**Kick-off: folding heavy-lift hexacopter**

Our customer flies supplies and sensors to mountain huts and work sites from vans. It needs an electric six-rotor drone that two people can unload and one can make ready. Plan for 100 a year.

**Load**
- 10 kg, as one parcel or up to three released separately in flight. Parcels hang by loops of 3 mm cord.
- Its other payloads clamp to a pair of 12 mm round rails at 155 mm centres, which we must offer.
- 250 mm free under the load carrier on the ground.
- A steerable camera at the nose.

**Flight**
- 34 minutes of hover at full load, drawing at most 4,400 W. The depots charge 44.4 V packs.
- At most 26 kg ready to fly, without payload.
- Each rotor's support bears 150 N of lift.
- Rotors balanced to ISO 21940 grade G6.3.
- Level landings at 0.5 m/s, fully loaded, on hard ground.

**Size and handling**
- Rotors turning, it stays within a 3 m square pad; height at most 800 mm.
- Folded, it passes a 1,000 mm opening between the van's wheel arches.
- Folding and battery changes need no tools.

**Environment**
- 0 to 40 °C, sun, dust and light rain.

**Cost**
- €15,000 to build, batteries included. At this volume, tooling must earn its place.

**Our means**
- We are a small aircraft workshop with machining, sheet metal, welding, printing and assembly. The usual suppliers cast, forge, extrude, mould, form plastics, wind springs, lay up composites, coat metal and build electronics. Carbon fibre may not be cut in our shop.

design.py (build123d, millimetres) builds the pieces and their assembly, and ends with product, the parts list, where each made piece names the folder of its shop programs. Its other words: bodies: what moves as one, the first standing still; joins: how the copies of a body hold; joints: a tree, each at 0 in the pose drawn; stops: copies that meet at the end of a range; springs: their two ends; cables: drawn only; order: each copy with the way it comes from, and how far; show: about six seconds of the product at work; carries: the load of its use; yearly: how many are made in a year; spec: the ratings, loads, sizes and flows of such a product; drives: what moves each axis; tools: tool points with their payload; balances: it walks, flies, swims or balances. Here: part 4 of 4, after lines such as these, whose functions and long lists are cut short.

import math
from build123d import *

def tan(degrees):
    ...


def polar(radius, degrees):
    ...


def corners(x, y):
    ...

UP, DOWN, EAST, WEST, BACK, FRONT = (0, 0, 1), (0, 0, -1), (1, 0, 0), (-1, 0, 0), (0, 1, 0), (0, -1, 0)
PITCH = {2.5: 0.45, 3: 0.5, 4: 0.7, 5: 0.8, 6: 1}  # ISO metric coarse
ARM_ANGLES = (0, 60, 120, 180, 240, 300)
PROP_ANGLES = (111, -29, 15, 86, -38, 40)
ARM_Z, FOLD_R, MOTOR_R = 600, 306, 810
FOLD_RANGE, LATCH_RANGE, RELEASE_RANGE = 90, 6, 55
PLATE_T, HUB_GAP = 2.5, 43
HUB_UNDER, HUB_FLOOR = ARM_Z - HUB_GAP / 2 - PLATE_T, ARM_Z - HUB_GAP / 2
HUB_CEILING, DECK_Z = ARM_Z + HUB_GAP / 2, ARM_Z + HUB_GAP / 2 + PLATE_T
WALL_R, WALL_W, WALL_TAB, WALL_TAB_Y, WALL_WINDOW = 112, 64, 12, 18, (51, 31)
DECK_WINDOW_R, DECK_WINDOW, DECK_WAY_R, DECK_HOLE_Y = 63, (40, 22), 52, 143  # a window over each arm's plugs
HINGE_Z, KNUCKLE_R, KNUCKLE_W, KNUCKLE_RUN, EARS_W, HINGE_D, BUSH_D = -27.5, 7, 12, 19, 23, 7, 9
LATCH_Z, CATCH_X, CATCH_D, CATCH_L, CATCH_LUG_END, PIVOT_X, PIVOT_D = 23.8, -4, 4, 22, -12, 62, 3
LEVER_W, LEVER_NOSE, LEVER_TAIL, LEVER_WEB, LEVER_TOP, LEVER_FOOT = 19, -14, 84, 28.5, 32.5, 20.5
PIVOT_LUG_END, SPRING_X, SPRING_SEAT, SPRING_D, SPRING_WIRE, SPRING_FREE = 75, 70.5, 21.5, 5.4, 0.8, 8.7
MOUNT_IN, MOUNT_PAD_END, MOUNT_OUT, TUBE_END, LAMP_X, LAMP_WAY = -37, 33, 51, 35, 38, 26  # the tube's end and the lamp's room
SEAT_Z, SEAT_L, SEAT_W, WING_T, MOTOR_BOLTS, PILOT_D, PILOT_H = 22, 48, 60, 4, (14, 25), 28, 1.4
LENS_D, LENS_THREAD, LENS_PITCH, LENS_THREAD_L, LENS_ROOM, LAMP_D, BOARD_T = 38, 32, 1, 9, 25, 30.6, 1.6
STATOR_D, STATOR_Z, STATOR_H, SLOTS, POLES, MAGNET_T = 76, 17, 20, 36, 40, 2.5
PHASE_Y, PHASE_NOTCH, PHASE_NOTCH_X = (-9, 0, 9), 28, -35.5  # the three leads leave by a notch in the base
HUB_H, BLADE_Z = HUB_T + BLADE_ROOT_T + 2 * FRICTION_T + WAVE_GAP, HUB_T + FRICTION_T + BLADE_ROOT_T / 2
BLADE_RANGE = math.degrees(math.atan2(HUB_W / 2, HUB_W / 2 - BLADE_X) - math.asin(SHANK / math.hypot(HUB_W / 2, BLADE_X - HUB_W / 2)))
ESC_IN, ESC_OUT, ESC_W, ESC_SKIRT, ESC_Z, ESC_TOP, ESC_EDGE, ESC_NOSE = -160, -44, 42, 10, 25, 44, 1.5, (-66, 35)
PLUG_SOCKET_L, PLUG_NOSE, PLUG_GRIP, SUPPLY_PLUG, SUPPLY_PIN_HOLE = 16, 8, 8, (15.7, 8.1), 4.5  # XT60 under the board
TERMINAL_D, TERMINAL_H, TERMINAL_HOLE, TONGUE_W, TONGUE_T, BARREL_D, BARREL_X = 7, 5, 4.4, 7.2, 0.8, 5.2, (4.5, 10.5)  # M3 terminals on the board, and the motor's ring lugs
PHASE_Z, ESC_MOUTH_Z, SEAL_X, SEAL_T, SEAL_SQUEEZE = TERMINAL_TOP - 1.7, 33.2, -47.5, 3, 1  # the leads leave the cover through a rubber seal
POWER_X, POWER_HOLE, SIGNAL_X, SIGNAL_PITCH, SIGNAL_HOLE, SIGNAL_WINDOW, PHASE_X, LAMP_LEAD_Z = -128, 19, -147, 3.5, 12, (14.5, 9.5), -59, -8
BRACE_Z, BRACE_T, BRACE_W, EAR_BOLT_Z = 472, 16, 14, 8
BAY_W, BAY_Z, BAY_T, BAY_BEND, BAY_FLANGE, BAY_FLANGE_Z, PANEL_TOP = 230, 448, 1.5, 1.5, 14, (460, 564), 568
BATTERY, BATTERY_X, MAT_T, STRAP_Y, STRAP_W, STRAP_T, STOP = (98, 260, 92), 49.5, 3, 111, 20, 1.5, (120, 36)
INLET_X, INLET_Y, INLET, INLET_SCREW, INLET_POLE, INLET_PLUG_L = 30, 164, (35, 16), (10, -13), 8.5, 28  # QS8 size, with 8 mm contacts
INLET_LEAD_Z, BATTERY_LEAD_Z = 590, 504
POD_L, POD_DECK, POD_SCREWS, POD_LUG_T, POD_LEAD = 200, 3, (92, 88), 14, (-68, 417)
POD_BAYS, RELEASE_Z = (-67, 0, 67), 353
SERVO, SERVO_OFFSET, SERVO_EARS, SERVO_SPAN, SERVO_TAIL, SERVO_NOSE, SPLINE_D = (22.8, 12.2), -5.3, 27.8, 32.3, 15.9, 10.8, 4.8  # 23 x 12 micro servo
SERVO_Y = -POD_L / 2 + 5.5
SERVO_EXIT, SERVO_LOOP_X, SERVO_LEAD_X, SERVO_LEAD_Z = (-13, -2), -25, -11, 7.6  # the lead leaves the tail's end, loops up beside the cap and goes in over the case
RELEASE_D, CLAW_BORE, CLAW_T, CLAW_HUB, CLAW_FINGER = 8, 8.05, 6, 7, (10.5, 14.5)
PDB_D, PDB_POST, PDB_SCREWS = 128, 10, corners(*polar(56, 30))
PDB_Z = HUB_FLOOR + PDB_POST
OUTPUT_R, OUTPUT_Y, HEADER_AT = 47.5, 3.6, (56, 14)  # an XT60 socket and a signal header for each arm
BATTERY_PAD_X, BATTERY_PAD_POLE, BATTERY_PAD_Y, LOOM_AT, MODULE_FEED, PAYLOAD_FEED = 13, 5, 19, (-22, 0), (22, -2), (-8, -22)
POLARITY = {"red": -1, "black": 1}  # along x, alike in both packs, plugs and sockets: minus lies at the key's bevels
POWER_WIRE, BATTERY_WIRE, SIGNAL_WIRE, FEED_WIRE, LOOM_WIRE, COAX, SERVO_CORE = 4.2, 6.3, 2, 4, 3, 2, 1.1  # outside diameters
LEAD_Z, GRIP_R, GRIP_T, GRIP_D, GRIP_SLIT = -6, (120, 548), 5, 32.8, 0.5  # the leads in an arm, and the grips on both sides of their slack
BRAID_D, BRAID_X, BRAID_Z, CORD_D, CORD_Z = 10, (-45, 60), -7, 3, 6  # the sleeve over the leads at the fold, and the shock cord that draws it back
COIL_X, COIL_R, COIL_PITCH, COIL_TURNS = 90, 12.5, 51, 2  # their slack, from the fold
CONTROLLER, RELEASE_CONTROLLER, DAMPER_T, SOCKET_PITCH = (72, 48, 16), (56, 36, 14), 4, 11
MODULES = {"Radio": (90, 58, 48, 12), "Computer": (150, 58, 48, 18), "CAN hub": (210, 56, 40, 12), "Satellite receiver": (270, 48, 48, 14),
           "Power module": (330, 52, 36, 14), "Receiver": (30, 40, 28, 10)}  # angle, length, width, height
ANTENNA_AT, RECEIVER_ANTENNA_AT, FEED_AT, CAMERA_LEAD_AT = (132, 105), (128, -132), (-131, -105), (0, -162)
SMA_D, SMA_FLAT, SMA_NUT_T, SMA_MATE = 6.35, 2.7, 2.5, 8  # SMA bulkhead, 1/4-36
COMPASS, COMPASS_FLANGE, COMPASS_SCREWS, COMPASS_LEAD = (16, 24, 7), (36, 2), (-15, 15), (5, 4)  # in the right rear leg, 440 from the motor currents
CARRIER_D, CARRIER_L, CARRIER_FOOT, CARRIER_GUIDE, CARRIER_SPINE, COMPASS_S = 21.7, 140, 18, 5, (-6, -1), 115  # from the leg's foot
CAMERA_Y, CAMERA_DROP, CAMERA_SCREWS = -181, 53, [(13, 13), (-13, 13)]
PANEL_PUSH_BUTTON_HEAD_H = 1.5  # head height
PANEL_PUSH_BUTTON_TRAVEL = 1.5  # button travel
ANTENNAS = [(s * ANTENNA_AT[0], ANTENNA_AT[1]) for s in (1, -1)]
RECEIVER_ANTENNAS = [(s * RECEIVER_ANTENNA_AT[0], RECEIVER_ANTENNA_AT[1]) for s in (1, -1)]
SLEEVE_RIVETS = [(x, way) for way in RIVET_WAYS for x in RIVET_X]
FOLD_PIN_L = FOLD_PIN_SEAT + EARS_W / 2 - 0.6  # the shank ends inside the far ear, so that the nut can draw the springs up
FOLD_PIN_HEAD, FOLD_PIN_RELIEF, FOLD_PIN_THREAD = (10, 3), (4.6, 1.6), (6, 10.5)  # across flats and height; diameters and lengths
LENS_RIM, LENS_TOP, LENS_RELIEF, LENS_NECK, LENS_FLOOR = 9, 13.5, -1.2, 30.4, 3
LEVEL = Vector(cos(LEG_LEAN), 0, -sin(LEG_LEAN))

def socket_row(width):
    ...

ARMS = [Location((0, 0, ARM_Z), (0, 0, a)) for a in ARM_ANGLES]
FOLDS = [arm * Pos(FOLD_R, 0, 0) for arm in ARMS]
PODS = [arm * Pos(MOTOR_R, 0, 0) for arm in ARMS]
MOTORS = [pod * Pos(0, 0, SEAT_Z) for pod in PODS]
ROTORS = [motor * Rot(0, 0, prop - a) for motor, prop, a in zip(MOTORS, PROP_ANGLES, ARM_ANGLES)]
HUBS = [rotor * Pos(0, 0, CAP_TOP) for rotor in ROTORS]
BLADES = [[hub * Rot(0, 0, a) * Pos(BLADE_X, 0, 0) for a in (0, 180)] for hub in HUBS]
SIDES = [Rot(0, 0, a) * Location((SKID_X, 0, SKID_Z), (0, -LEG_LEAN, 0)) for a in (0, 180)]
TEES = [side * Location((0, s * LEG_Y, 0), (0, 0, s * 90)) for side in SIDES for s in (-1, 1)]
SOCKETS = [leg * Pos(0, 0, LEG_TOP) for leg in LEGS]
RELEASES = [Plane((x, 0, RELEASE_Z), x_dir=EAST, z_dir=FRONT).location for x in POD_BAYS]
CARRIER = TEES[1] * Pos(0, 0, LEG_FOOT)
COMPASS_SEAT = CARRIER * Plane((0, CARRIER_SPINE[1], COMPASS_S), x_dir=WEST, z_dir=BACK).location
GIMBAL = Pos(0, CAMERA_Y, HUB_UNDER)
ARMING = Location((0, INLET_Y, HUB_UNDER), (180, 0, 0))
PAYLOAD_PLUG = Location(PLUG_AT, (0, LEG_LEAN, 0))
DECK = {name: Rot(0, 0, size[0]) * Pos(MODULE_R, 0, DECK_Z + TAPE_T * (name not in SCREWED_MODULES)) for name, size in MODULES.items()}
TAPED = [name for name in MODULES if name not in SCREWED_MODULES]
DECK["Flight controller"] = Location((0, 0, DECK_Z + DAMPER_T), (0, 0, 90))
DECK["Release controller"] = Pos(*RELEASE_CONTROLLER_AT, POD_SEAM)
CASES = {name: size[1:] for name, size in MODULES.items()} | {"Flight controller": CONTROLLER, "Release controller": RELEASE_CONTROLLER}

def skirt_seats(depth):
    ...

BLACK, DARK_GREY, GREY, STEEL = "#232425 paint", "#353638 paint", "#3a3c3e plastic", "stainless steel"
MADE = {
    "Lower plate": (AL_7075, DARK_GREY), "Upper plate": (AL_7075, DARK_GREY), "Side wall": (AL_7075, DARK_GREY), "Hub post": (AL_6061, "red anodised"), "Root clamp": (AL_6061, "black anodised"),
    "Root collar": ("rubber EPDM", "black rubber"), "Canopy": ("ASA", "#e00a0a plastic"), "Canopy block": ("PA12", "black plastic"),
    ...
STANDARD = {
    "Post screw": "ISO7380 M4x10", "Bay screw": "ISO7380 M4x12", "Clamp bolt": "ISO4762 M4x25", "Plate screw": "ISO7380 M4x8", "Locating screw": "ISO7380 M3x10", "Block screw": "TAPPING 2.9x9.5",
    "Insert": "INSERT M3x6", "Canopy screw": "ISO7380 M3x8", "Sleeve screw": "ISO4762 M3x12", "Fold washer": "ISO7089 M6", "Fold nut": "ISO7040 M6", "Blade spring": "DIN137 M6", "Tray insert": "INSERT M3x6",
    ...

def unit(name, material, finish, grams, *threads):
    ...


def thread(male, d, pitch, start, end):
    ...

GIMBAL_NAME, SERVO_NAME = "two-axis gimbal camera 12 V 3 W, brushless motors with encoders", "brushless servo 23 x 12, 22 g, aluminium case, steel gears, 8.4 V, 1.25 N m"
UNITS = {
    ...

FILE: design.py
    "Servo output": unit(SERVO_NAME, "steel", STEEL, 0.7),
    "Release controller": unit("servo controller module, CAN, 60 V to 8.4 V 5 A", "ABS", "black plastic", 35),
    "Payload plug": unit("inline plug and socket XT30 (2+2), 60 V 15 A, on its cable", "PA6 and gilt copper", "#f0a818 plastic", 4),
    "Standoff": unit("threaded spacer M3 x 10, hexagon 5.5, tapped through, nickel-plated brass", "brass", "nickel", 1.7, thread(False, 3, 0.5, (0, 0, 0), (0, 0, PDB_POST))),
    "Damping pad": unit("self-adhesive damping pad 42 x 66 x 4", "foam", "grey foam", 3),
    "Foam tape": unit("double-sided foam tape 36 x 24 x 1", "foam", "grey foam", 0.5),
    "Flight controller": unit("flight controller 5 V 4 W, three inertial units and barometer", "aluminium", "dark grey anodised", 90),
    "Radio": unit("mesh radio module 1.4 GHz, 12 V 12 W, with fan", "aluminium", "black anodised", 60),
    "Computer": unit("onboard computer module 6 TOPS, 12 V 15 W", "aluminium", "black anodised", 95),
    "CAN hub": unit("CAN hub module, 5 V", "ABS", "black plastic", 25),
    "Satellite receiver": unit("satellite receiver module, 5 V 1 W", "ABS", "black plastic", 40),
    "Compass": unit("potted compass module 16 x 36 x 7, 5 V 0.1 W, on its lead", "ABS", "black plastic", 5),
    "Compass screw": unit("brass tapping screw 2.2 x 6.5", "brass", "brass", 0.3, thread(True, 2.2, -0.8, (0, 0, 0), (0, 0, -6.5))),
    "Power module": unit("power module 60 V to 12 V 4 A and 5 V 3 A, with voltage sensing", "aluminium", "black anodised", 45),
    "Receiver": unit("remote control receiver module 868 MHz, with two coaxial sockets, 5 V 0.5 W", "ABS", "black plastic", 14),
    "Antenna socket": unit("SMA bulkhead socket, long thread with a flat", "brass", "brass", 3, thread(True, SMA_D, 0.706, (0, 0, 0), (0, 0, -PLATE_T - SMA_NUT_T - SMA_MATE))),
    "Antenna nut": unit("SMA nut 1/4-36 with captive toothed washer", "brass", "brass", 0.6, thread(False, SMA_D, 0.706, (0, 0, 0), (0, 0, SMA_NUT_T))),
    "Antenna": unit("whip antenna 1.4 GHz with knuckle, SMA", "TPE", "black plastic", 14, thread(False, SMA_D, 0.706, (0, 0, 0), (0, 0, -SMA_MATE))),
    "Receiver antenna": unit("whip antenna 868 MHz with knuckle, SMA", "TPE", "black plastic", 14, thread(False, SMA_D, 0.706, (0, 0, 0), (0, 0, -SMA_MATE))),
    "Gimbal base": unit(GIMBAL_NAME, "ABS", "#2a2b2c plastic", 50, *[thread(False, 3, 0.5, (x, y, 0), (x, y, -6.5)) for x, y in CAMERA_SCREWS]),
    "Gimbal yoke": unit(GIMBAL_NAME, "aluminium", "#2a2b2c plastic", 30),
    "Camera": unit(GIMBAL_NAME, "aluminium", "#333536 plastic", 30)}
pieces = {name: {"folder": name.lower().replace(" ", "_"), "material": material, "finish": finish} for name, (material, finish) in MADE.items()}
pieces |= {name: {"bought": size, "finish": "blackened steel"} if size.startswith(("ISO7380", "ISO4762")) else {"bought": size} for name, size in STANDARD.items()} | UNITS
pieces["Lens"]["threads"] = [thread(True, LENS_THREAD, LENS_PITCH, (0, 0, LENS_RELIEF), (0, 0, -8))]
pieces["Fold pin"]["threads"] = [thread(True, FOLD_PIN_THREAD[0], PITCH[FOLD_PIN_THREAD[0]], (0, 0, -FOLD_PIN_L - FOLD_PIN_RELIEF[1]), (0, 0, -FOLD_PIN_L - FOLD_PIN_THREAD[1]))]
pieces["Pod mount"]["threads"] = [thread(False, LENS_THREAD, LENS_PITCH, (MOUNT_OUT, 0, 0), (MOUNT_OUT - LENS_THREAD_L, 0, 0))]


def one(name, k=0):
    return f"{name}-{k + 1}"


def some(name, count, k=0):
    """The k-th set of so many copies."""
    return [one(name, k * count + i) for i in range(count)]


def point(place, at=(0, 0, 0)):
    return [round(v, 3) for v in (place * Pos(*at)).position]


def way(place, along):
    return [round(v, 5) for v in (place * Pos(*along)).position - place.position]


def put(names, along, travel, place=Location()):
    return {"put": [names] if isinstance(names, str) else names, "from": way(place, along), "travel": travel}


def group(name, first, *steps):
    return {"group": name, "steps": [{"put": [first] if isinstance(first, str) else first}, *steps]}


def hinge(name, on, moves, place, at, axis, **more):
    return {"name": name, "type": "hinge", "on": on, "moves": moves, "at": point(place, at), "axis": way(place, axis), **more}


def cable(d, colour, body, place, *path):
    """Straight runs between the points of path, joined by bends of a little over three diameters' radius; a name in it passes on to that body."""
    run = []
    for item in path:
        if isinstance(item, str):
            body = item
        else:
            run.append((body, Vector(point(place, item))))
    ways = [(b - a).normalized() for (_, a), (_, b) in zip(run, run[1:])]
    stations = [(*run[0], ways[0])]
    for (body, at), before, after in zip(run[1:], ways, ways[1:]):
        lead = 3.2 * d * tan(before.get_angle(after) / 2)
        stations += [(body, at - before * lead, before), (body, at + after * lead, after)] if lead > 0.2 else [(body, at, before)]
    stations.append((*run[-1], ways[-1]))
    return {"d": d, "finish": f"{colour} rubber", "through": [[body, [round(v, 2) for v in at], [round(v, 3) for v in along]] for body, at, along in stations]}


def plugged(name, face, k, out=8):
    """The floor of a module's k-th socket in that face, and a point in front of it."""
    length, width, height = CASES[name]
    x, y = (face[0] * length / 2, socket_row(width)[k]) if face[0] else (socket_row(length)[k], face[1] * width / 2)
    return [point(DECK[name], Vector(x, y, height / 2) + Vector(face) * reach) for reach in (-1.5, out)]


def blade_name(k, i):
    return one("Blade CW" if k % 2 else "Blade CCW", k // 2 * 2 + i)


def stowed(k):
    """The rotor turned across its arm and both blades laid inboard along it; the foam holder that is slipped over them for transport is part of the packing."""
    turn = (90 - PROP_ANGLES[k] + ARM_ANGLES[k]) % 360
    return {f"rotor {k + 1}": turn * (-1) ** k % 360, f"blade {k + 1}a": 85, f"blade {k + 1}b": -85}


WORLD = Location()
bodies = {"frame": ["Lower plate-1"], "gimbal": ["Gimbal yoke-1"], "camera": ["Camera-1"], "button": ["Arming button-1"]}
joins, joints, stops, springs, drives, arm_steps, root_steps, prop_steps = [], [], [], [], [], [], [], []
for k, (arm, fold, pod, motor, hub) in enumerate(zip(ARMS, FOLDS, PODS, MOTORS, HUBS)):
    n = k + 1
    of = {name: one(name, k) for name in pieces}
    outer_rings, inner_rings, grips = some("Bearing outer ring", 2, k), some("Bearing inner ring", 2, k), some("Cable grip", 2, k)
    sleeve_rivets = [some("Sleeve rivet", len(SLEEVE_RIVETS), 2 * k + i) for i in (0, 1)]
    riveting = [[put(name, out, 15, arm) for name, (_, out) in zip(names, SLEEVE_RIVETS)] for names in sleeve_rivets]
    liners, terminals, lugs, phase_screws = some("Fold liner", 2, k), some("Phase terminal", 3, k), some("Phase lug", 3, k), some("Phase screw", 3, k)
    pod_rivets, sleeve_screws, washers = some("Pod rivet", 4, k), some("Sleeve screw", 2, k), some("Friction washer", 4, k)
    linings, bushes, inserts, caps = some("Fold lining", 2, k), some("Blade bush", 2, k), some("Tray insert", 4, k), some("Clamp cap", 2, k)
    bodies[f"arm {n}"] = [of[name] for name in ("Outer sleeve", "Fold bush", "Lever pin", "Lever clip", "Latch spring", "Outer tube", "Controller tray", "Controller board", "Thermal pad", "Controller cover", "Port cover",
                                                "Pod mount", "Lamp board", "Lens gasket", "Lens", "Motor base", "Stator", "Supply socket", "Supply plug", "Tray peg", "Lead seal")]
    bodies[f"arm {n}"] += grips[1:] + liners[1:] + sleeve_screws[1:] + sleeve_rivets[1] + pod_rivets + outer_rings + linings + inserts + terminals + lugs + phase_screws
    bodies[f"arm {n}"] += some("Controller screw", 4, k) + some("Mount screw", 2, k) + some("Motor screw", 4, k)
    bodies[f"latch {n}"] = [of["Latch lever"]]
    bodies[f"rotor {n}"] = [of[name] for name in ("Motor shaft", "Bell cap", "Flux ring", "Magnets", "Balancing putty", "Wave washer", "Shim", "Circlip", "Blade hub", "Hub plate")]
    bodies[f"rotor {n}"] += inner_rings + washers + some("Hub screw", 4, k) + some("Blade pin", 2, k) + some("Blade screw", 2, k) + some("Blade spring", 2, k)
    # The thermal pad and the lead seal are self-adhesive; the collar and the grips hold by their stretch and squeeze, and the plugs by their sprung contacts
    joins += [[of[a], of[b], how] for a, b, how in (
        ("Inner tube", "Inner sleeve", "glue"), ("Outer tube", "Outer sleeve", "glue"), ("Fold bush", "Outer sleeve", "press"), ("Lead seal", "Controller tray", "glue"), ("Balancing putty", "Bell cap", "glue"),
        ("Root collar", "Inner tube", "press"), ("Controller tray", "Outer tube", "glue"), ("Tray peg", "Controller tray", "glue"), ("Thermal pad", "Controller cover", "glue"), ("Port cover", "Controller cover", "snap"),
        ("Pod mount", "Outer tube", "clamp"), ("Stator", "Motor base", "glue"), ("Motor shaft", "Bell cap", "press"), ("Flux ring", "Bell cap", "glue"), ("Magnets", "Flux ring", "glue"),
        ("Circlip", "Motor shaft", "snap"), ("Supply socket", "Controller board", "solder"), ("Supply plug", "Supply socket", "press"))]
    joins += [[r, of["Motor base"], "glue"] for r in outer_rings] + [[r, of["Motor shaft"], "glue"] for r in inner_rings]
    joins += [[name, of["Inner tube"], "clamp"] for name in some("Root clamp", 2, k) + caps]
    joins += [[name, of["Controller board"], "solder"] for name in terminals] + [[bush, blade_name(k, i), "glue"] for i, bush in enumerate(bushes)]
    joins += [[insert, of["Controller tray"], "press"] for insert in inserts]  # all inserts are melted in
    joins += [[grip, of[name], "press"] for grip, name in zip(grips, ("Inner tube", "Outer tube"))]
    joints += [hinge(f"fold {n}", "frame", f"arm {n}", fold, (0, 0, HINGE_Z), BACK, range=[0, FOLD_RANGE], after={f"latch {n}": LATCH_RANGE, **stowed(k)}, holds_by=[of["Latch lever"], of["Catch pin"]]),
               hinge(f"latch {n}", f"arm {n}", f"latch {n}", fold, (PIVOT_X, 0, LATCH_Z), BACK, range=[0, LATCH_RANGE]),
               hinge(f"rotor {n}", f"arm {n}", f"rotor {n}", motor, (0, 0, 0), DOWN if k % 2 else UP)]
    # The hinge's 10.6 N m hold the arm's 7.6 wherever it is put: at 75 degrees the lens clears rough ground by 25
    # With 0.05 worn off each lining 6.4 N m are left, which take 10 J of an arm that is let go and brings 8.5; an arm that sinks by itself has its nut drawn up again
    # A hand's 100 N on the pod at 90 degrees put 5 kN on the toe: 230 MPa in the eye, 360 in the ears and 470 in the pin
    stops += [{"joint": f"fold {n}", "at": a, "between": [of["Outer sleeve"], of["Inner sleeve"]]} for a in (0, FOLD_RANGE)]
    stops += [{"joint": f"latch {n}", "at": 0, "between": [of["Latch lever"], of["Inner sleeve"]]}, {"joint": f"latch {n}", "at": LATCH_RANGE, "between": [of["Latch lever"], of["Outer sleeve"]]}]
    springs.append({"copy": of["Latch spring"], "from": [f"arm {n}", point(fold, (SPRING_X, 0, SPRING_SEAT))], "to": [f"latch {n}", point(fold, (SPRING_X, 0, LEVER_WEB))]})
    drives.append({"joint": f"rotor {n}", "by": [of["Stator"], of["Magnets"]], "rated": 2.6, "peak": 5.5, "speed": 3800 * 6})
    for i, letter in enumerate("ab"):
        name = f"blade {n}{letter}"
        bodies[name] = [blade_name(k, i), bushes[i]]
        joints.append(hinge(name, f"rotor {n}", name, BLADES[k][i], (0, 0, BLADE_Z), UP, range=[-BLADE_RANGE, BLADE_RANGE], holds_by=[washers[2 * i + 1], blade_name(k, i)]))
    arm_steps += [
        # the bell is spun on the balancer with its magnets, and trimmed with putty to BELL_UNBALANCE
        group(f"bell {n}", of["Bell cap"], put(of["Motor shaft"], UP, 55), put(of["Flux ring"], DOWN, 50), put(of["Magnets"], DOWN, 50),
              {"put": [of["Balancing putty"]], "path": [way(ROTORS[k], (-5, 0, 0)), [0, 0, -45]]}, put(of["Wave washer"], DOWN, 50)),
        group(f"motor {n}", of["Motor base"], put([outer_rings[0], inner_rings[0]], DOWN, 20), put([outer_rings[1], inner_rings[1]], UP, 15), put(of["Stator"], UP, 35),
              put(f"@bell {n}", UP, 50), put(of["Shim"], DOWN, 12), put(of["Circlip"], DOWN, 12)),
        group(f"cover {n}", of["Controller cover"], put(of["Thermal pad"], DOWN, 12), put(of["Port cover"], UP, 10)),
        group(f"tray {n}", of["Controller tray"], put(inserts, UP, 12), put(of["Lead seal"], UP, 10)),
        group(f"board {n}", of["Controller board"], put(terminals, UP, 10), put(of["Supply socket"], DOWN, 10), put(of["Supply plug"], DOWN, 15)),
        group(f"pod {n}", of["Pod mount"], put(of["Lamp board"], EAST, 20, arm), put(of["Lens gasket"], EAST, 10, arm), put(of["Lens"], EAST, 20, arm)),
        # the sleeve is riveted and the tray bonded and pegged while the tube is empty; then the leads go in with their grip
        group(f"arm {n}", of["Outer sleeve"], put(of["Fold bush"], FRONT, 30, arm), put(liners[1], EAST, 80, arm), put(of["Outer tube"], EAST, 80, arm), put(sleeve_screws[1], FRONT, 25, arm), *riveting[1],
              put(f"@tray {n}", EAST, 205, arm), put(of["Tray peg"], FRONT, 15, arm), put(grips[1], EAST, 310, arm),
              put(f"@pod {n}", EAST, 80, arm), put(some("Mount screw", 2, k), FRONT, 40, arm), put(pod_rivets[:2], FRONT, 30, arm), put(pod_rivets[2:], BACK, 30, arm),
              # the leads are drawn up through the tray and plugged into the board, which is then laid in; the motor's lugs are screwed on from above, in full view, before the cover
              put(f"@board {n}", UP, 30), put(f"@motor {n}", UP, 20), put(some("Motor screw", 4, k), DOWN, 40), put(lugs, UP, 10), put(phase_screws, UP, 12),
              put(f"@cover {n}", UP, 20), put(some("Controller screw", 4, k), UP, 30)),
        group(f"pivot {n}", of["Fold pin"], put(of["Disc springs"], BACK, 45, arm), put(of["Spring seat"], BACK, 45, arm)),
        # the bare knuckle enters the fork with 1.2 to spare each side, and linings and shims follow it; the nut is drawn up until 21 N at the motor turn the hinge, laid on its side
        group(f"root {n}", of["Inner sleeve"], put(of["Catch pin"], FRONT, 35, arm), put(of["Catch screw"], WEST, 10, arm), put(liners[0], WEST, 65, arm), put(of["Inner tube"], WEST, 60, arm),
              put(sleeve_screws[0], FRONT, 25, arm), *riveting[0], put(grips[0], WEST, 45, arm), put(of["Root collar"], WEST, 150, arm), put(f"@arm {n}", EAST, 20, arm),
              put(linings, DOWN, 20), put(some("Fold shim", 2, k), DOWN, 20), put(f"@pivot {n}", FRONT, 45, arm), put(of["Fold washer"], BACK, 20, arm), put(of["Fold nut"], BACK, 20, arm),
              put(of["Latch spring"], UP, 15), put(of["Latch lever"], UP, 15), put(of["Lever pin"], FRONT, 35, arm), put(of["Lever clip"], UP, 15))]
    root_steps += [put(f"@root {n}", UP, 60), put(caps, UP, 25), put(some("Clamp bolt", 4, k), UP, 30)]
    prop_steps += [
        *[group(f"blade {n}{letter}", blade_name(k, i), put(bushes[i], UP, 15)) for i, letter in enumerate("ab")],
        # two blades of one BLADE_CLASS make a propeller; on a mandrel, the heavy one's tip is sanded until PROP_UNBALANCE is left, and they are changed only as a pair
        group(f"propeller {n}", of["Blade hub"], put(some("Blade pin", 2, k), DOWN, 22), put(washers[0::2], UP, 18), put(f"@blade {n}a", UP, 18), put(f"@blade {n}b", UP, 18), put(washers[1::2], UP, 10),
              put(some("Blade spring", 2, k), UP, 10), put(of["Hub plate"], UP, 10), put(some("Blade screw", 2, k), UP, 12)),
        put(f"@propeller {n}", UP, 10), put(some("Hub screw", 4, k), UP, 30)]

pod_steps = []
gear_steps = [group("compass", "Compass carrier-1", put("Compass-1", UP, 10, COMPASS_SEAT), put(some("Compass screw", 2), UP, 12, COMPASS_SEAT)),
              group("compass leg", "Leg-2", put("@compass", DOWN, CARRIER_L + 5, CARRIER))]
for k, side in enumerate(SIDES):
    legs, tees, rivets = some("Leg", 2, k), some("Skid tee", 2, k), some("Skid rivet", 4, k)
    sockets, braces = [one("Leg socket", k), one("Mirrored leg socket", k)], [one("Leg brace", k), one("Mirrored leg brace", k)]
    gear_steps += [
        group(f"gear {k + 1}", one("Skid", k), put(tees[0], FRONT, 240, side), put(tees[1], BACK, 240, side), put(rivets[0::2], EAST, 20, side), put(rivets[1::2], WEST, 20, side),
              put(one("Skid sleeve", 2 * k), FRONT, 135, side), put(one("Skid sleeve", 2 * k + 1), BACK, 135, side),
              *[put("@compass leg" if leg == "Leg-2" else leg, UP, 45, side) for leg in legs],
              *[put(name, FRONT, 25, TEES[i]) for i in (2 * k, 2 * k + 1) for name in (one("Tee screw", i), one("Leg screw", 8 + i))], put(braces, UP, 120, side)),
        put(f"@gear {k + 1}", DOWN, 45, side), put(some("Brace screw", 4, k), tuple(LEVEL), 15, side),
        *[put([one("Leg screw", 2 * k + i), one("Leg screw", 2 * k + 4 + i)], along, 25, side) for i, along in enumerate((FRONT, BACK))]]
    joins += [[leg, name, "clamp"] for cuffs in (sockets, braces, tees) for leg, name in zip(legs, cuffs)]
    joins += [[one("Skid", k), name, "glue"] for name in tees] + [[name, one("Skid", k), "press"] for name in some("Skid sleeve", 2, k)]
for k, release in enumerate(RELEASES):
    name = f"release {k + 1}"
    bodies[name] = [one(piece, k) for piece in ("Servo output", "Release shaft", "Claw", "Claw screw")]
    joins.append([one("Servo cap", k), one("Servo case", k), "glue"])
    joints.append(hinge(name, "frame", name, release, (0, 0, 0), UP, range=[0, RELEASE_RANGE]))
    drives.append({"joint": name, "by": [one("Servo case", k), one("Servo output", k)], "rated": 0.4, "peak": 1.25, "speed": 600})
    pod_steps.append(group(f"servo {k + 1}", [one("Servo case", k), one("Servo output", k)], put(one("Servo cap", k), FRONT, 15)))
joints += [hinge("pan", "frame", "gimbal", GIMBAL, (0, 0, 0), UP, range=[-90, 90]), hinge("tilt", "gimbal", "camera", GIMBAL, (0, 0, -CAMERA_DROP), EAST, range=[-30, 90])]
joints.append(hinge("arming", "frame", "button", ARMING, (0, 0, PANEL_PUSH_BUTTON_HEAD_H), DOWN, type="slide", range=[0, PANEL_PUSH_BUTTON_TRAVEL]))
drives += [{"joint": joint, "by": by, "rated": 0.02, "peak": 0.04, "speed": 90} for joint, by in (("pan", ["Gimbal base-1", "Gimbal yoke-1"]), ("tilt", ["Gimbal yoke-1", "Camera-1"]))]
joins += [[one("Insert", i), one("Canopy block", i), "press"] for i in range(4)] + [[name, "Pod head-1", "press"] for name in some("Insert", 4, 1)]
joins += [[name, "Bay tray-1", "press"] for name in some("Clinch nut", 8)] + [[name, "Bay tray-1", "glue"] for name in some("Brace plate", 2)]
joins += [[name, "Lower plate-1", "glue"] for name in some("Side wall", 6) + some("Arm web", 12)]
joins += [[one("Battery plug", i), one("Battery socket", i), "press"] for i in range(2)]  # their sprung contacts hold about 50 N, and they are pulled by hand
# Foam and the release controller are stuck on with adhesive film
joins += [["Battery mat-1", "Bay tray-1", "glue"], ["Battery stop-1", "Bay front-1", "glue"], ["Battery stop-2", "Bay door-1", "glue"], ["Release controller-1", "Pod body-1", "glue"],
          ["Damping pad-1", "Upper plate-1", "glue"], ["Flight controller-1", "Damping pad-1", "glue"], ["Hoop pad-1", "Battery hoop-1", "glue"]]
joins += [[name, "Upper plate-1", "snap"] for name in some("Grommet", 4)] + [["Grommet-5", "Lower plate-1", "snap"]]
joins += [["Battery strap-1", held, "tie"] for held in ("Battery-1", "Battery-2", "Bay tray-1")]  # hook and loop, closed under the floor
joins += [[one("Foam tape", i), other, "glue"] for i, name in enumerate(TAPED) for other in ("Upper plate-1", one(name))]

ARM_COUNT = len(ARMS)
order = [
    {"put": ["Lower plate-1"]}, put("Grommet-5", UP, 10), put(some("Leg socket", 2) + some("Mirrored leg socket", 2), DOWN, 10), put(some("Socket screw", 16), UP, 15),
    put(some("Standoff", 4), UP, 10), put(some("Board screw", 4), DOWN, 12), put("Distribution board-1", UP, 10), put(some("Board screw", 4, 1), UP, 12),
    put(some("Canopy block", 4), UP, 10), put(some("Block screw", 4), DOWN, 15), *[put(one("Insert", i), UP, 12, place) for i, place in enumerate(skirt_seats(0))],
    put(some("Battery socket", 2), UP, 12), put(some("Inlet screw", 4), DOWN, 12), put(["Arming switch-1", "Arming button-1"], DOWN, 30), put("Arming switch nut-1", UP, 30), put(some("Antenna socket", 4), UP, 15),
    put(some("Antenna nut", 4), DOWN, 15), put(some("Root clamp", 12), UP, 10), put(some("Plate screw", 24), DOWN, 12), put(some("Locating screw", 6), DOWN, 15),
    put(["Hub post-2", "Hub post-5"], UP, 15), put(some("Post screw", 2, 3), DOWN, 15),
    group("hoop", "Battery hoop-1", put("Hoop pad-1", DOWN, 10)),
    group("bay", "Bay tray-1", put(some("Clinch nut", 4), BACK, 10), put(some("Clinch nut", 4, 1), FRONT, 10), put("Brace plate-1", WEST, 20), put("Brace plate-2", EAST, 20),
          put(some("Rod hanger", 2), DOWN, 10), put(some("Hanger screw", 8), UP, 15), put("Battery mat-1", UP, 135), put("@hoop", UP, 135), put(some("Hoop rivet", 4), DOWN, 15)),
    put("@bay", DOWN, 60), *[step for i, post in enumerate((0, 2, 3, 5)) for step in (put(one("Hub post", post), UP, 15), put(one("Bay screw", i), DOWN, 160))], *gear_steps,
    put(some("Side wall", 6), UP, 50), put(some("Arm web", 12), UP, 50), *arm_steps, *root_steps,
    put("Upper plate-1", UP, 15), put(some("Grommet", 4), UP, 10), put(some("Plate screw", 24, 1), UP, 12), put(some("Post screw", 6), UP, 15), put(some("Antenna", 2) + some("Receiver antenna", 2), DOWN, 12),
    put("Damping pad-1", UP, 10), put(some("Foam tape", len(TAPED)), UP, 10), put([one(name) for name in ("Flight controller", *MODULES)], UP, 15), put(some("Module screw", 4), UP, 25),
    group("front", "Bay front-1", put("Battery stop-1", BACK, 10)), put("@front", FRONT, 30), put(some("Panel screw", 4), FRONT, 12),
    put(some("Battery", 2), BACK, 300), {"put": ["Battery strap-1"], "in_place": "threaded"},
    group("door", "Bay door-1", put("Battery stop-2", FRONT, 10)), put("@door", BACK, 30), put(some("Door screw", 4), BACK, 12),
    put(["Gimbal base-1", "Gimbal yoke-1", "Camera-1"], DOWN, 15), put(some("Gimbal screw", 2), UP, 60),
    put("Canopy-1", UP, 90), *[put(one("Canopy screw", i), UP, 12, place) for i, place in enumerate(skirt_seats(0))],
    group("pod head", "Pod head-1", put(some("Insert", 4, 1), DOWN, 12)), *pod_steps,
    group("drop pod", "Pod body-1", *[put(f"@servo {k + 1}", UP, 30) for k in range(3)], put(some("Servo screw", 6), BACK, 12), put(some("Claw", 3), DOWN, 90), put(some("Claw plate", 2), UP, 25), put(some("Release shaft", 3), BACK, 190),
          put(some("Claw screw", 3), UP, 15), put("Release controller-1", UP, 10), put("@pod head", UP, 90), put(some("Pod washer", 4), DOWN, 95), put(some("Pod screw", 4), DOWN, 95)),
    put("@drop pod", DOWN, 30), put(some("Payload rod", 2), BACK, 200), *[put(one("Rod clip", i), (x, 0, 0), 20) for i, (x, y) in enumerate(corners(1, 1))], put("Payload plug-1", FRONT, 20),
    *prop_steps, put(some("Battery plug", 2), DOWN, 15)]

# Rails
#   44.4 V (50.4 full), 99 A in hover and 330 A peak: two fused packs in parallel, by 8 AWG leads, anti-spark plugs and panel sockets (50 A and 165 A each) to the distribution board.
#   44.4 V, 16.5 A in hover and 55 A peak, fused 80 A, to each speed controller: a pair of 12 AWG leads with an XT60 at each end. It makes 12 V for its gate drivers and lamp, and 3.3 V.
#   Three phases, 25 A in hover and 58 A peak, to each stator: 12 AWG leads with ring lugs, on three screw terminals. A shunt limits them to 60 A and trips at 100; a thermistor under the bridge cuts the power back from 110 C.
#   44.4 V, fused 5 A, to the power module: 12 V 4 A for radio, fan, computer and gimbal camera; 5 V 3 A for flight controller, CAN hub, compass and both receivers.
#   44.4 V, fused 5 A, by the yellow plug to the release controller: 8.4 V 5 A for the three servos. The same cable carries CAN.
# Signals: the flight controller's six pulse outputs go by one loom to the distribution board, and on by a pair in each arm. The motors have no brake or encoder.
#   Each controller answers on the same pair with its speed, current and temperature, from which the flight controller counts the charge used. The compass has a lead of its own, up its leg.
#   At the controller that pair ends in a three-way JST GH, which does not go into the lamp's two-way 12 V socket beside it.
# Stop: the arming button at the flight controller's safety input cuts all six pulse outputs, and the controllers stop without pulses; pulling the battery plugs isolates everything.
#   Near turning rotors the pilot's kill switch does the same, through the receiver, whose two whips hang under the hub's front corners, clear of the plates and of the radio's.
PDB_TOP, RUN_Z, WAY_Z, OVER_Z = PDB_Z + BOARD_T, ARM_Z + 11, DECK_Z + 8, DECK_Z + 23
SERVICE = [(GRIP_R[1] + 26 * i, 8 if i % 2 else -10) for i in (1, 2, 3)]  # beyond the grip, they let the plugs be lifted out of the tube
PLUG_LEAD_Z, UNDER_PLUG_Z = ESC_Z - PLUG_SOCKET_L - PLUG_GRIP, -12.5


def through_fold(limb, y, z):
    """Along the braid, from the frame to an outer arm."""
    return (FOLD_R + BRAID_X[0], y, z), (FOLD_R - 16, y, z), limb, (FOLD_R + 16, y, z), (FOLD_R + BRAID_X[1], y, z)


def slack(start):
    """A loose coil in the outer tube, from that angle. It holds 70 of spare lead, of which the fold draws out 32 to 36."""
    angles = [0, *range(30, 360 * COIL_TURNS, 60), 360 * COIL_TURNS]
    return [(FOLD_R + COIL_X + COIL_PITCH * i / 6, *polar(COIL_R, start + a)) for i, a in enumerate(angles)]


cables = []
for k, (arm, pod) in enumerate(zip(ARMS, PODS)):
    limb = f"arm {k + 1}"
    # A braid is tied round the three leads at the fold; a shock cord, knotted behind the outer grip, keeps 5 N on it, and draws it back into the tube as the arm is raised
    cables.append(cable(BRAID_D, "dark grey", "frame", arm, *through_fold(limb, 0, BRAID_Z)))
    cables.append(cable(CORD_D, "yellow", limb, arm, (FOLD_R + BRAID_X[1], 0, BRAID_Z + BRAID_D / 2), (GRIP_R[1] - 10, 0, CORD_Z), (GRIP_R[1] + GRIP_T + CORD_D, 0, CORD_Z)))
    for colour, s in (("red", 1), ("black", -1)):
        y = s * OUTPUT_Y
        cables.append(cable(POWER_WIRE, colour, "frame", arm, (PDB_D / 2 - 0.5, y, LEAD_Z), (GRIP_R[0] + 20, y, LEAD_Z), *through_fold(limb, s * POWER_WIRE / 2, BRAID_Z), *slack(22 * s - 90),
                            (GRIP_R[1] - 10, y, LEAD_Z), (GRIP_R[1] + 10, y, LEAD_Z), *[(x, y, z) for x, z in SERVICE], (MOTOR_R + POWER_X - 26, y, UNDER_PLUG_Z),
                            (MOTOR_R + POWER_X, y, UNDER_PLUG_Z), (MOTOR_R + POWER_X, y, PLUG_LEAD_Z)))
    cables.append(cable(SIGNAL_WIRE, "white", "frame", arm, (*HEADER_AT, LEAD_Z - 2), (68, HEADER_AT[1], LEAD_Z - 2), (78, 11, 0), (96, 0, 0), (GRIP_R[0] + 20, 0, 0), *through_fold(limb, 0, BRAID_Z + 2.5),
                        *slack(-30), (GRIP_R[1] - 10, 0, 0), (GRIP_R[1] + 10, 0, 0), *[(x, 0, z + 4.5) for x, z in SERVICE],
                        (MOTOR_R + SIGNAL_X - SIGNAL_PITCH, 0, -10), (MOTOR_R + SIGNAL_X - SIGNAL_PITCH, 0, ESC_Z)))
    cables.append(cable(SIGNAL_WIRE, "red", limb, pod, (SIGNAL_X + SIGNAL_PITCH, 0, ESC_Z), (SIGNAL_X + SIGNAL_PITCH, 0, LAMP_LEAD_Z), (LAMP_X, 0, LAMP_LEAD_Z)))
    cables += [cable(POWER_WIRE, "black", limb, pod, (PHASE_X + BARREL_X[1], y, PHASE_Z), (-37, y, PHASE_Z), (-27, y, SEAT_Z + STATOR_Z - 3)) for y in PHASE_Y]
for s in (1, -1):
    for colour, pole in POLARITY.items():
        pack_x, x, pad_x = s * BATTERY_X + pole * INLET_POLE, s * INLET_X + pole * INLET_POLE, s * BATTERY_PAD_X + pole * BATTERY_PAD_POLE
        cables.append(cable(BATTERY_WIRE, colour, "frame", WORLD, (pack_x, BATTERY[1] / 2, BATTERY_LEAD_Z), (x, INLET_Y, BATTERY_LEAD_Z), (x, INLET_Y, HUB_UNDER - 4 - INLET_PLUG_L)))
        cables.append(cable(BATTERY_WIRE, colour, "frame", WORLD, (x, INLET_Y - INLET[1] / 2, INLET_LEAD_Z), (pad_x, WALL_R + 8, ARM_Z + 4), (pad_x, 70, RUN_Z),
                            (pad_x, BATTERY_PAD_Y, RUN_Z), (pad_x, BATTERY_PAD_Y, PDB_TOP)))
FC = "Flight controller"
for ours, theirs in (((FC, EAST, 1), ("Radio", WEST, 1)), ((FC, WEST, 2), ("Satellite receiver", WEST, 1)), ((FC, BACK, 4), ("Computer", WEST, 2)), ((FC, BACK, 1), ("CAN hub", WEST, 1)),
                     ((FC, FRONT, 1), ("Power module", WEST, 1)), ((FC, FRONT, 4), ("Receiver", WEST, 0))):
    cables.append(cable(SIGNAL_WIRE, "black", "frame", WORLD, *plugged(*ours), *plugged(*theirs)[::-1]))
loom, twelve, computer = plugged(FC, BACK, 2, DECK_WAY_R - CONTROLLER[1] / 2), plugged("Power module", WEST, 0), plugged("Computer", WEST, 0)
beside_coax = ANTENNA_AT[0], ANTENNA_AT[1] - 2.5
cables += [
    cable(LOOM_WIRE, "grey", "frame", WORLD, (*LOOM_AT, PDB_TOP), (*LOOM_AT, RUN_Z), (*loom[1][:2], RUN_Z), *loom[::-1]),
    cable(LOOM_WIRE, "red", "frame", WORLD, (*MODULE_FEED, PDB_TOP), (*MODULE_FEED, RUN_Z), (DECK_WAY_R - 3, 4, RUN_Z), (DECK_WAY_R - 3, 4, WAY_Z), *plugged("Power module", WEST, 2, 12)[::-1]),
    cable(SIGNAL_WIRE, "yellow", "frame", WORLD, *twelve, (*twelve[1][:2], OVER_Z), (*computer[1][:2], OVER_Z), *computer[::-1]),
    cable(SIGNAL_WIRE, "blue", "frame", WORLD, *plugged("Computer", EAST, 0, 12), *plugged("Radio", EAST, 3, 10)[::-1]),
    cable(SIGNAL_WIRE, "black", "frame", WORLD, *plugged("Computer", EAST, 3, 14), (-130, 0, WAY_Z), (-118, -68, WAY_Z), (-60, -122, WAY_Z), (0, -DECK_HOLE_Y, WAY_Z), (0, -DECK_HOLE_Y, ARM_Z),
          (*CAMERA_LEAD_AT, ARM_Z), (*CAMERA_LEAD_AT, HUB_UNDER)),
    cable(SIGNAL_WIRE, "green", "frame", WORLD, *plugged(FC, EAST, 0), (34, 54, WAY_Z), (34, 122, WAY_Z), (0, DECK_HOLE_Y, WAY_Z), (0, DECK_HOLE_Y, RUN_Z), (0, INLET_Y, RUN_Z), point(ARMING, (0, 0, -20))),
    cable(SIGNAL_WIRE, "grey", "frame", WORLD, *plugged(FC, FRONT, 5, 16), (42, 56, WAY_Z), (100, 84, WAY_Z), (*beside_coax, WAY_Z), (*beside_coax, ARM_Z + 4), point(SOCKETS[1], (0, 0, 22)),
          point(CARRIER, (0, 0, 2 * CARRIER_L)), *[point(COMPASS_SEAT, (-COMPASS_LEAD[0], y, COMPASS_LEAD[1] + 1)) for y in (CARRIER_L - COMPASS_S + 15, COMPASS[1] / 2)]),
    *[cable(COAX, "black", "frame", WORLD, *plugged("Radio", EAST, k, 16), (*at, WAY_Z), (*at, HUB_FLOOR + 9)) for k, at in zip((0, 2), ANTENNAS)],
    cable(COAX, "black", "frame", WORLD, *plugged("Receiver", EAST, 1, 24), (RECEIVER_ANTENNA_AT[0], 20, WAY_Z), (*RECEIVER_ANTENNAS[0], WAY_Z), (*RECEIVER_ANTENNAS[0], HUB_FLOOR + 9)),
    cable(COAX, "black", "frame", WORLD, *plugged("Receiver", EAST, 0, 16), (120, 20, WAY_Z), (120, -85, WAY_Z), (50, -128, WAY_Z + 4), (*RECEIVER_ANTENNAS[1], WAY_Z + 4), (*RECEIVER_ANTENNAS[1], HUB_FLOOR + 9)),
    cable(FEED_WIRE, "black", "frame", WORLD, (*PAYLOAD_FEED, PDB_TOP), (*PAYLOAD_FEED, RUN_Z), (-82, -60, ARM_Z + 2), (*FEED_AT, ARM_Z), (*FEED_AT, BAY_FLANGE_Z[1] - 14), (-156, -92, BRACE_Z + 24),
          point(PAYLOAD_PLUG, (-24, 0, 0)), point(PAYLOAD_PLUG, (-4, 0, 0))),
    cable(FEED_WIRE, "black", "frame", WORLD, point(PAYLOAD_PLUG, (4, 0, 0)), point(PAYLOAD_PLUG, (17, 0, 0)), (-130, *POD_LEAD), (-86, *POD_LEAD), *plugged("Release controller", WEST, 1, 18)[::-1])]
for k, x in enumerate(POD_BAYS):
    socket, low, high = plugged("Release controller", EAST, k, 10 + 8 * k), RELEASE_Z + SERVO_EXIT[1], RELEASE_Z + SERVO_LEAD_Z
    for i, colour in enumerate(("brown", "red", "orange"), -1):
        u, y, z = x + SERVO_LEAD_X + 1.2 * i, SERVO_Y + SERVO_EXIT[0] - 1.2 * i, socket[0][2] + 1.2 * i
        cables.append(cable(SERVO_CORE, colour, "frame", WORLD, (x + SERVO_OFFSET - SERVO[0] / 2, y, low), (x + SERVO_LOOP_X, y, low), (x + SERVO_LOOP_X, y, high), (u, y, high), (u, SERVO_Y + 3, high),
                            (u, SERVO_Y + 13, z), (u, SERVO_Y + 22, z), (socket[1][0], SERVO_Y + 29 - 3 * k, z), *[(*at[:2], z) for at in socket[::-1]]))

SPINS = [f"rotor {k + 1}" for k in range(ARM_COUNT)]
product = {
    "name": "Folding heavy-lift hexacopter",
    "yearly": 100,
    "pieces": pieces, "bodies": bodies, "joins": joins, "joints": joints, "stops": stops, "springs": springs, "drives": drives, "cables": cables, "order": order,
    "tools": [{"on": "Pod body-1", "at": [0, 0, RELEASE_Z - CLAW_FINGER[0]], "payload_kg": 10}],
    "balances": True,
    "carries": [{"on": some("Claw", 3), "newtons": 100}],
    "spec": {"grams": 26000, "volts": 44.4, "watts": 4400, "run_hours": 0.57,
             "loads": [{"on": one("Motor base", k), "newtons": 150, "way": list(UP)} for k in range(2)]},
    "show": [{"move": {**{name: 720 for name in SPINS}, "pan": 45, "tilt": 70}, "seconds": 1.5, "steady": True},
             {"move": {**{name: 1440 for name in SPINS}, "pan": 0, **{f"release {k + 1}": RELEASE_RANGE for k in range(3)}}, "seconds": 1.5, "steady": True},
             {"move": {name: 1440 + stowed(k)[name] for k, name in enumerate(SPINS)} | {"tilt": 0}, "seconds": 0.6},
             {"move": {name: value for k in range(ARM_COUNT) for name, value in stowed(k).items() if name not in SPINS} | {f"latch {k + 1}": LATCH_RANGE for k in range(ARM_COUNT)}, "seconds": 1},
             {"move": {f"fold {k + 1}": FOLD_RANGE for k in range(ARM_COUNT)}, "seconds": 1.6}],
}
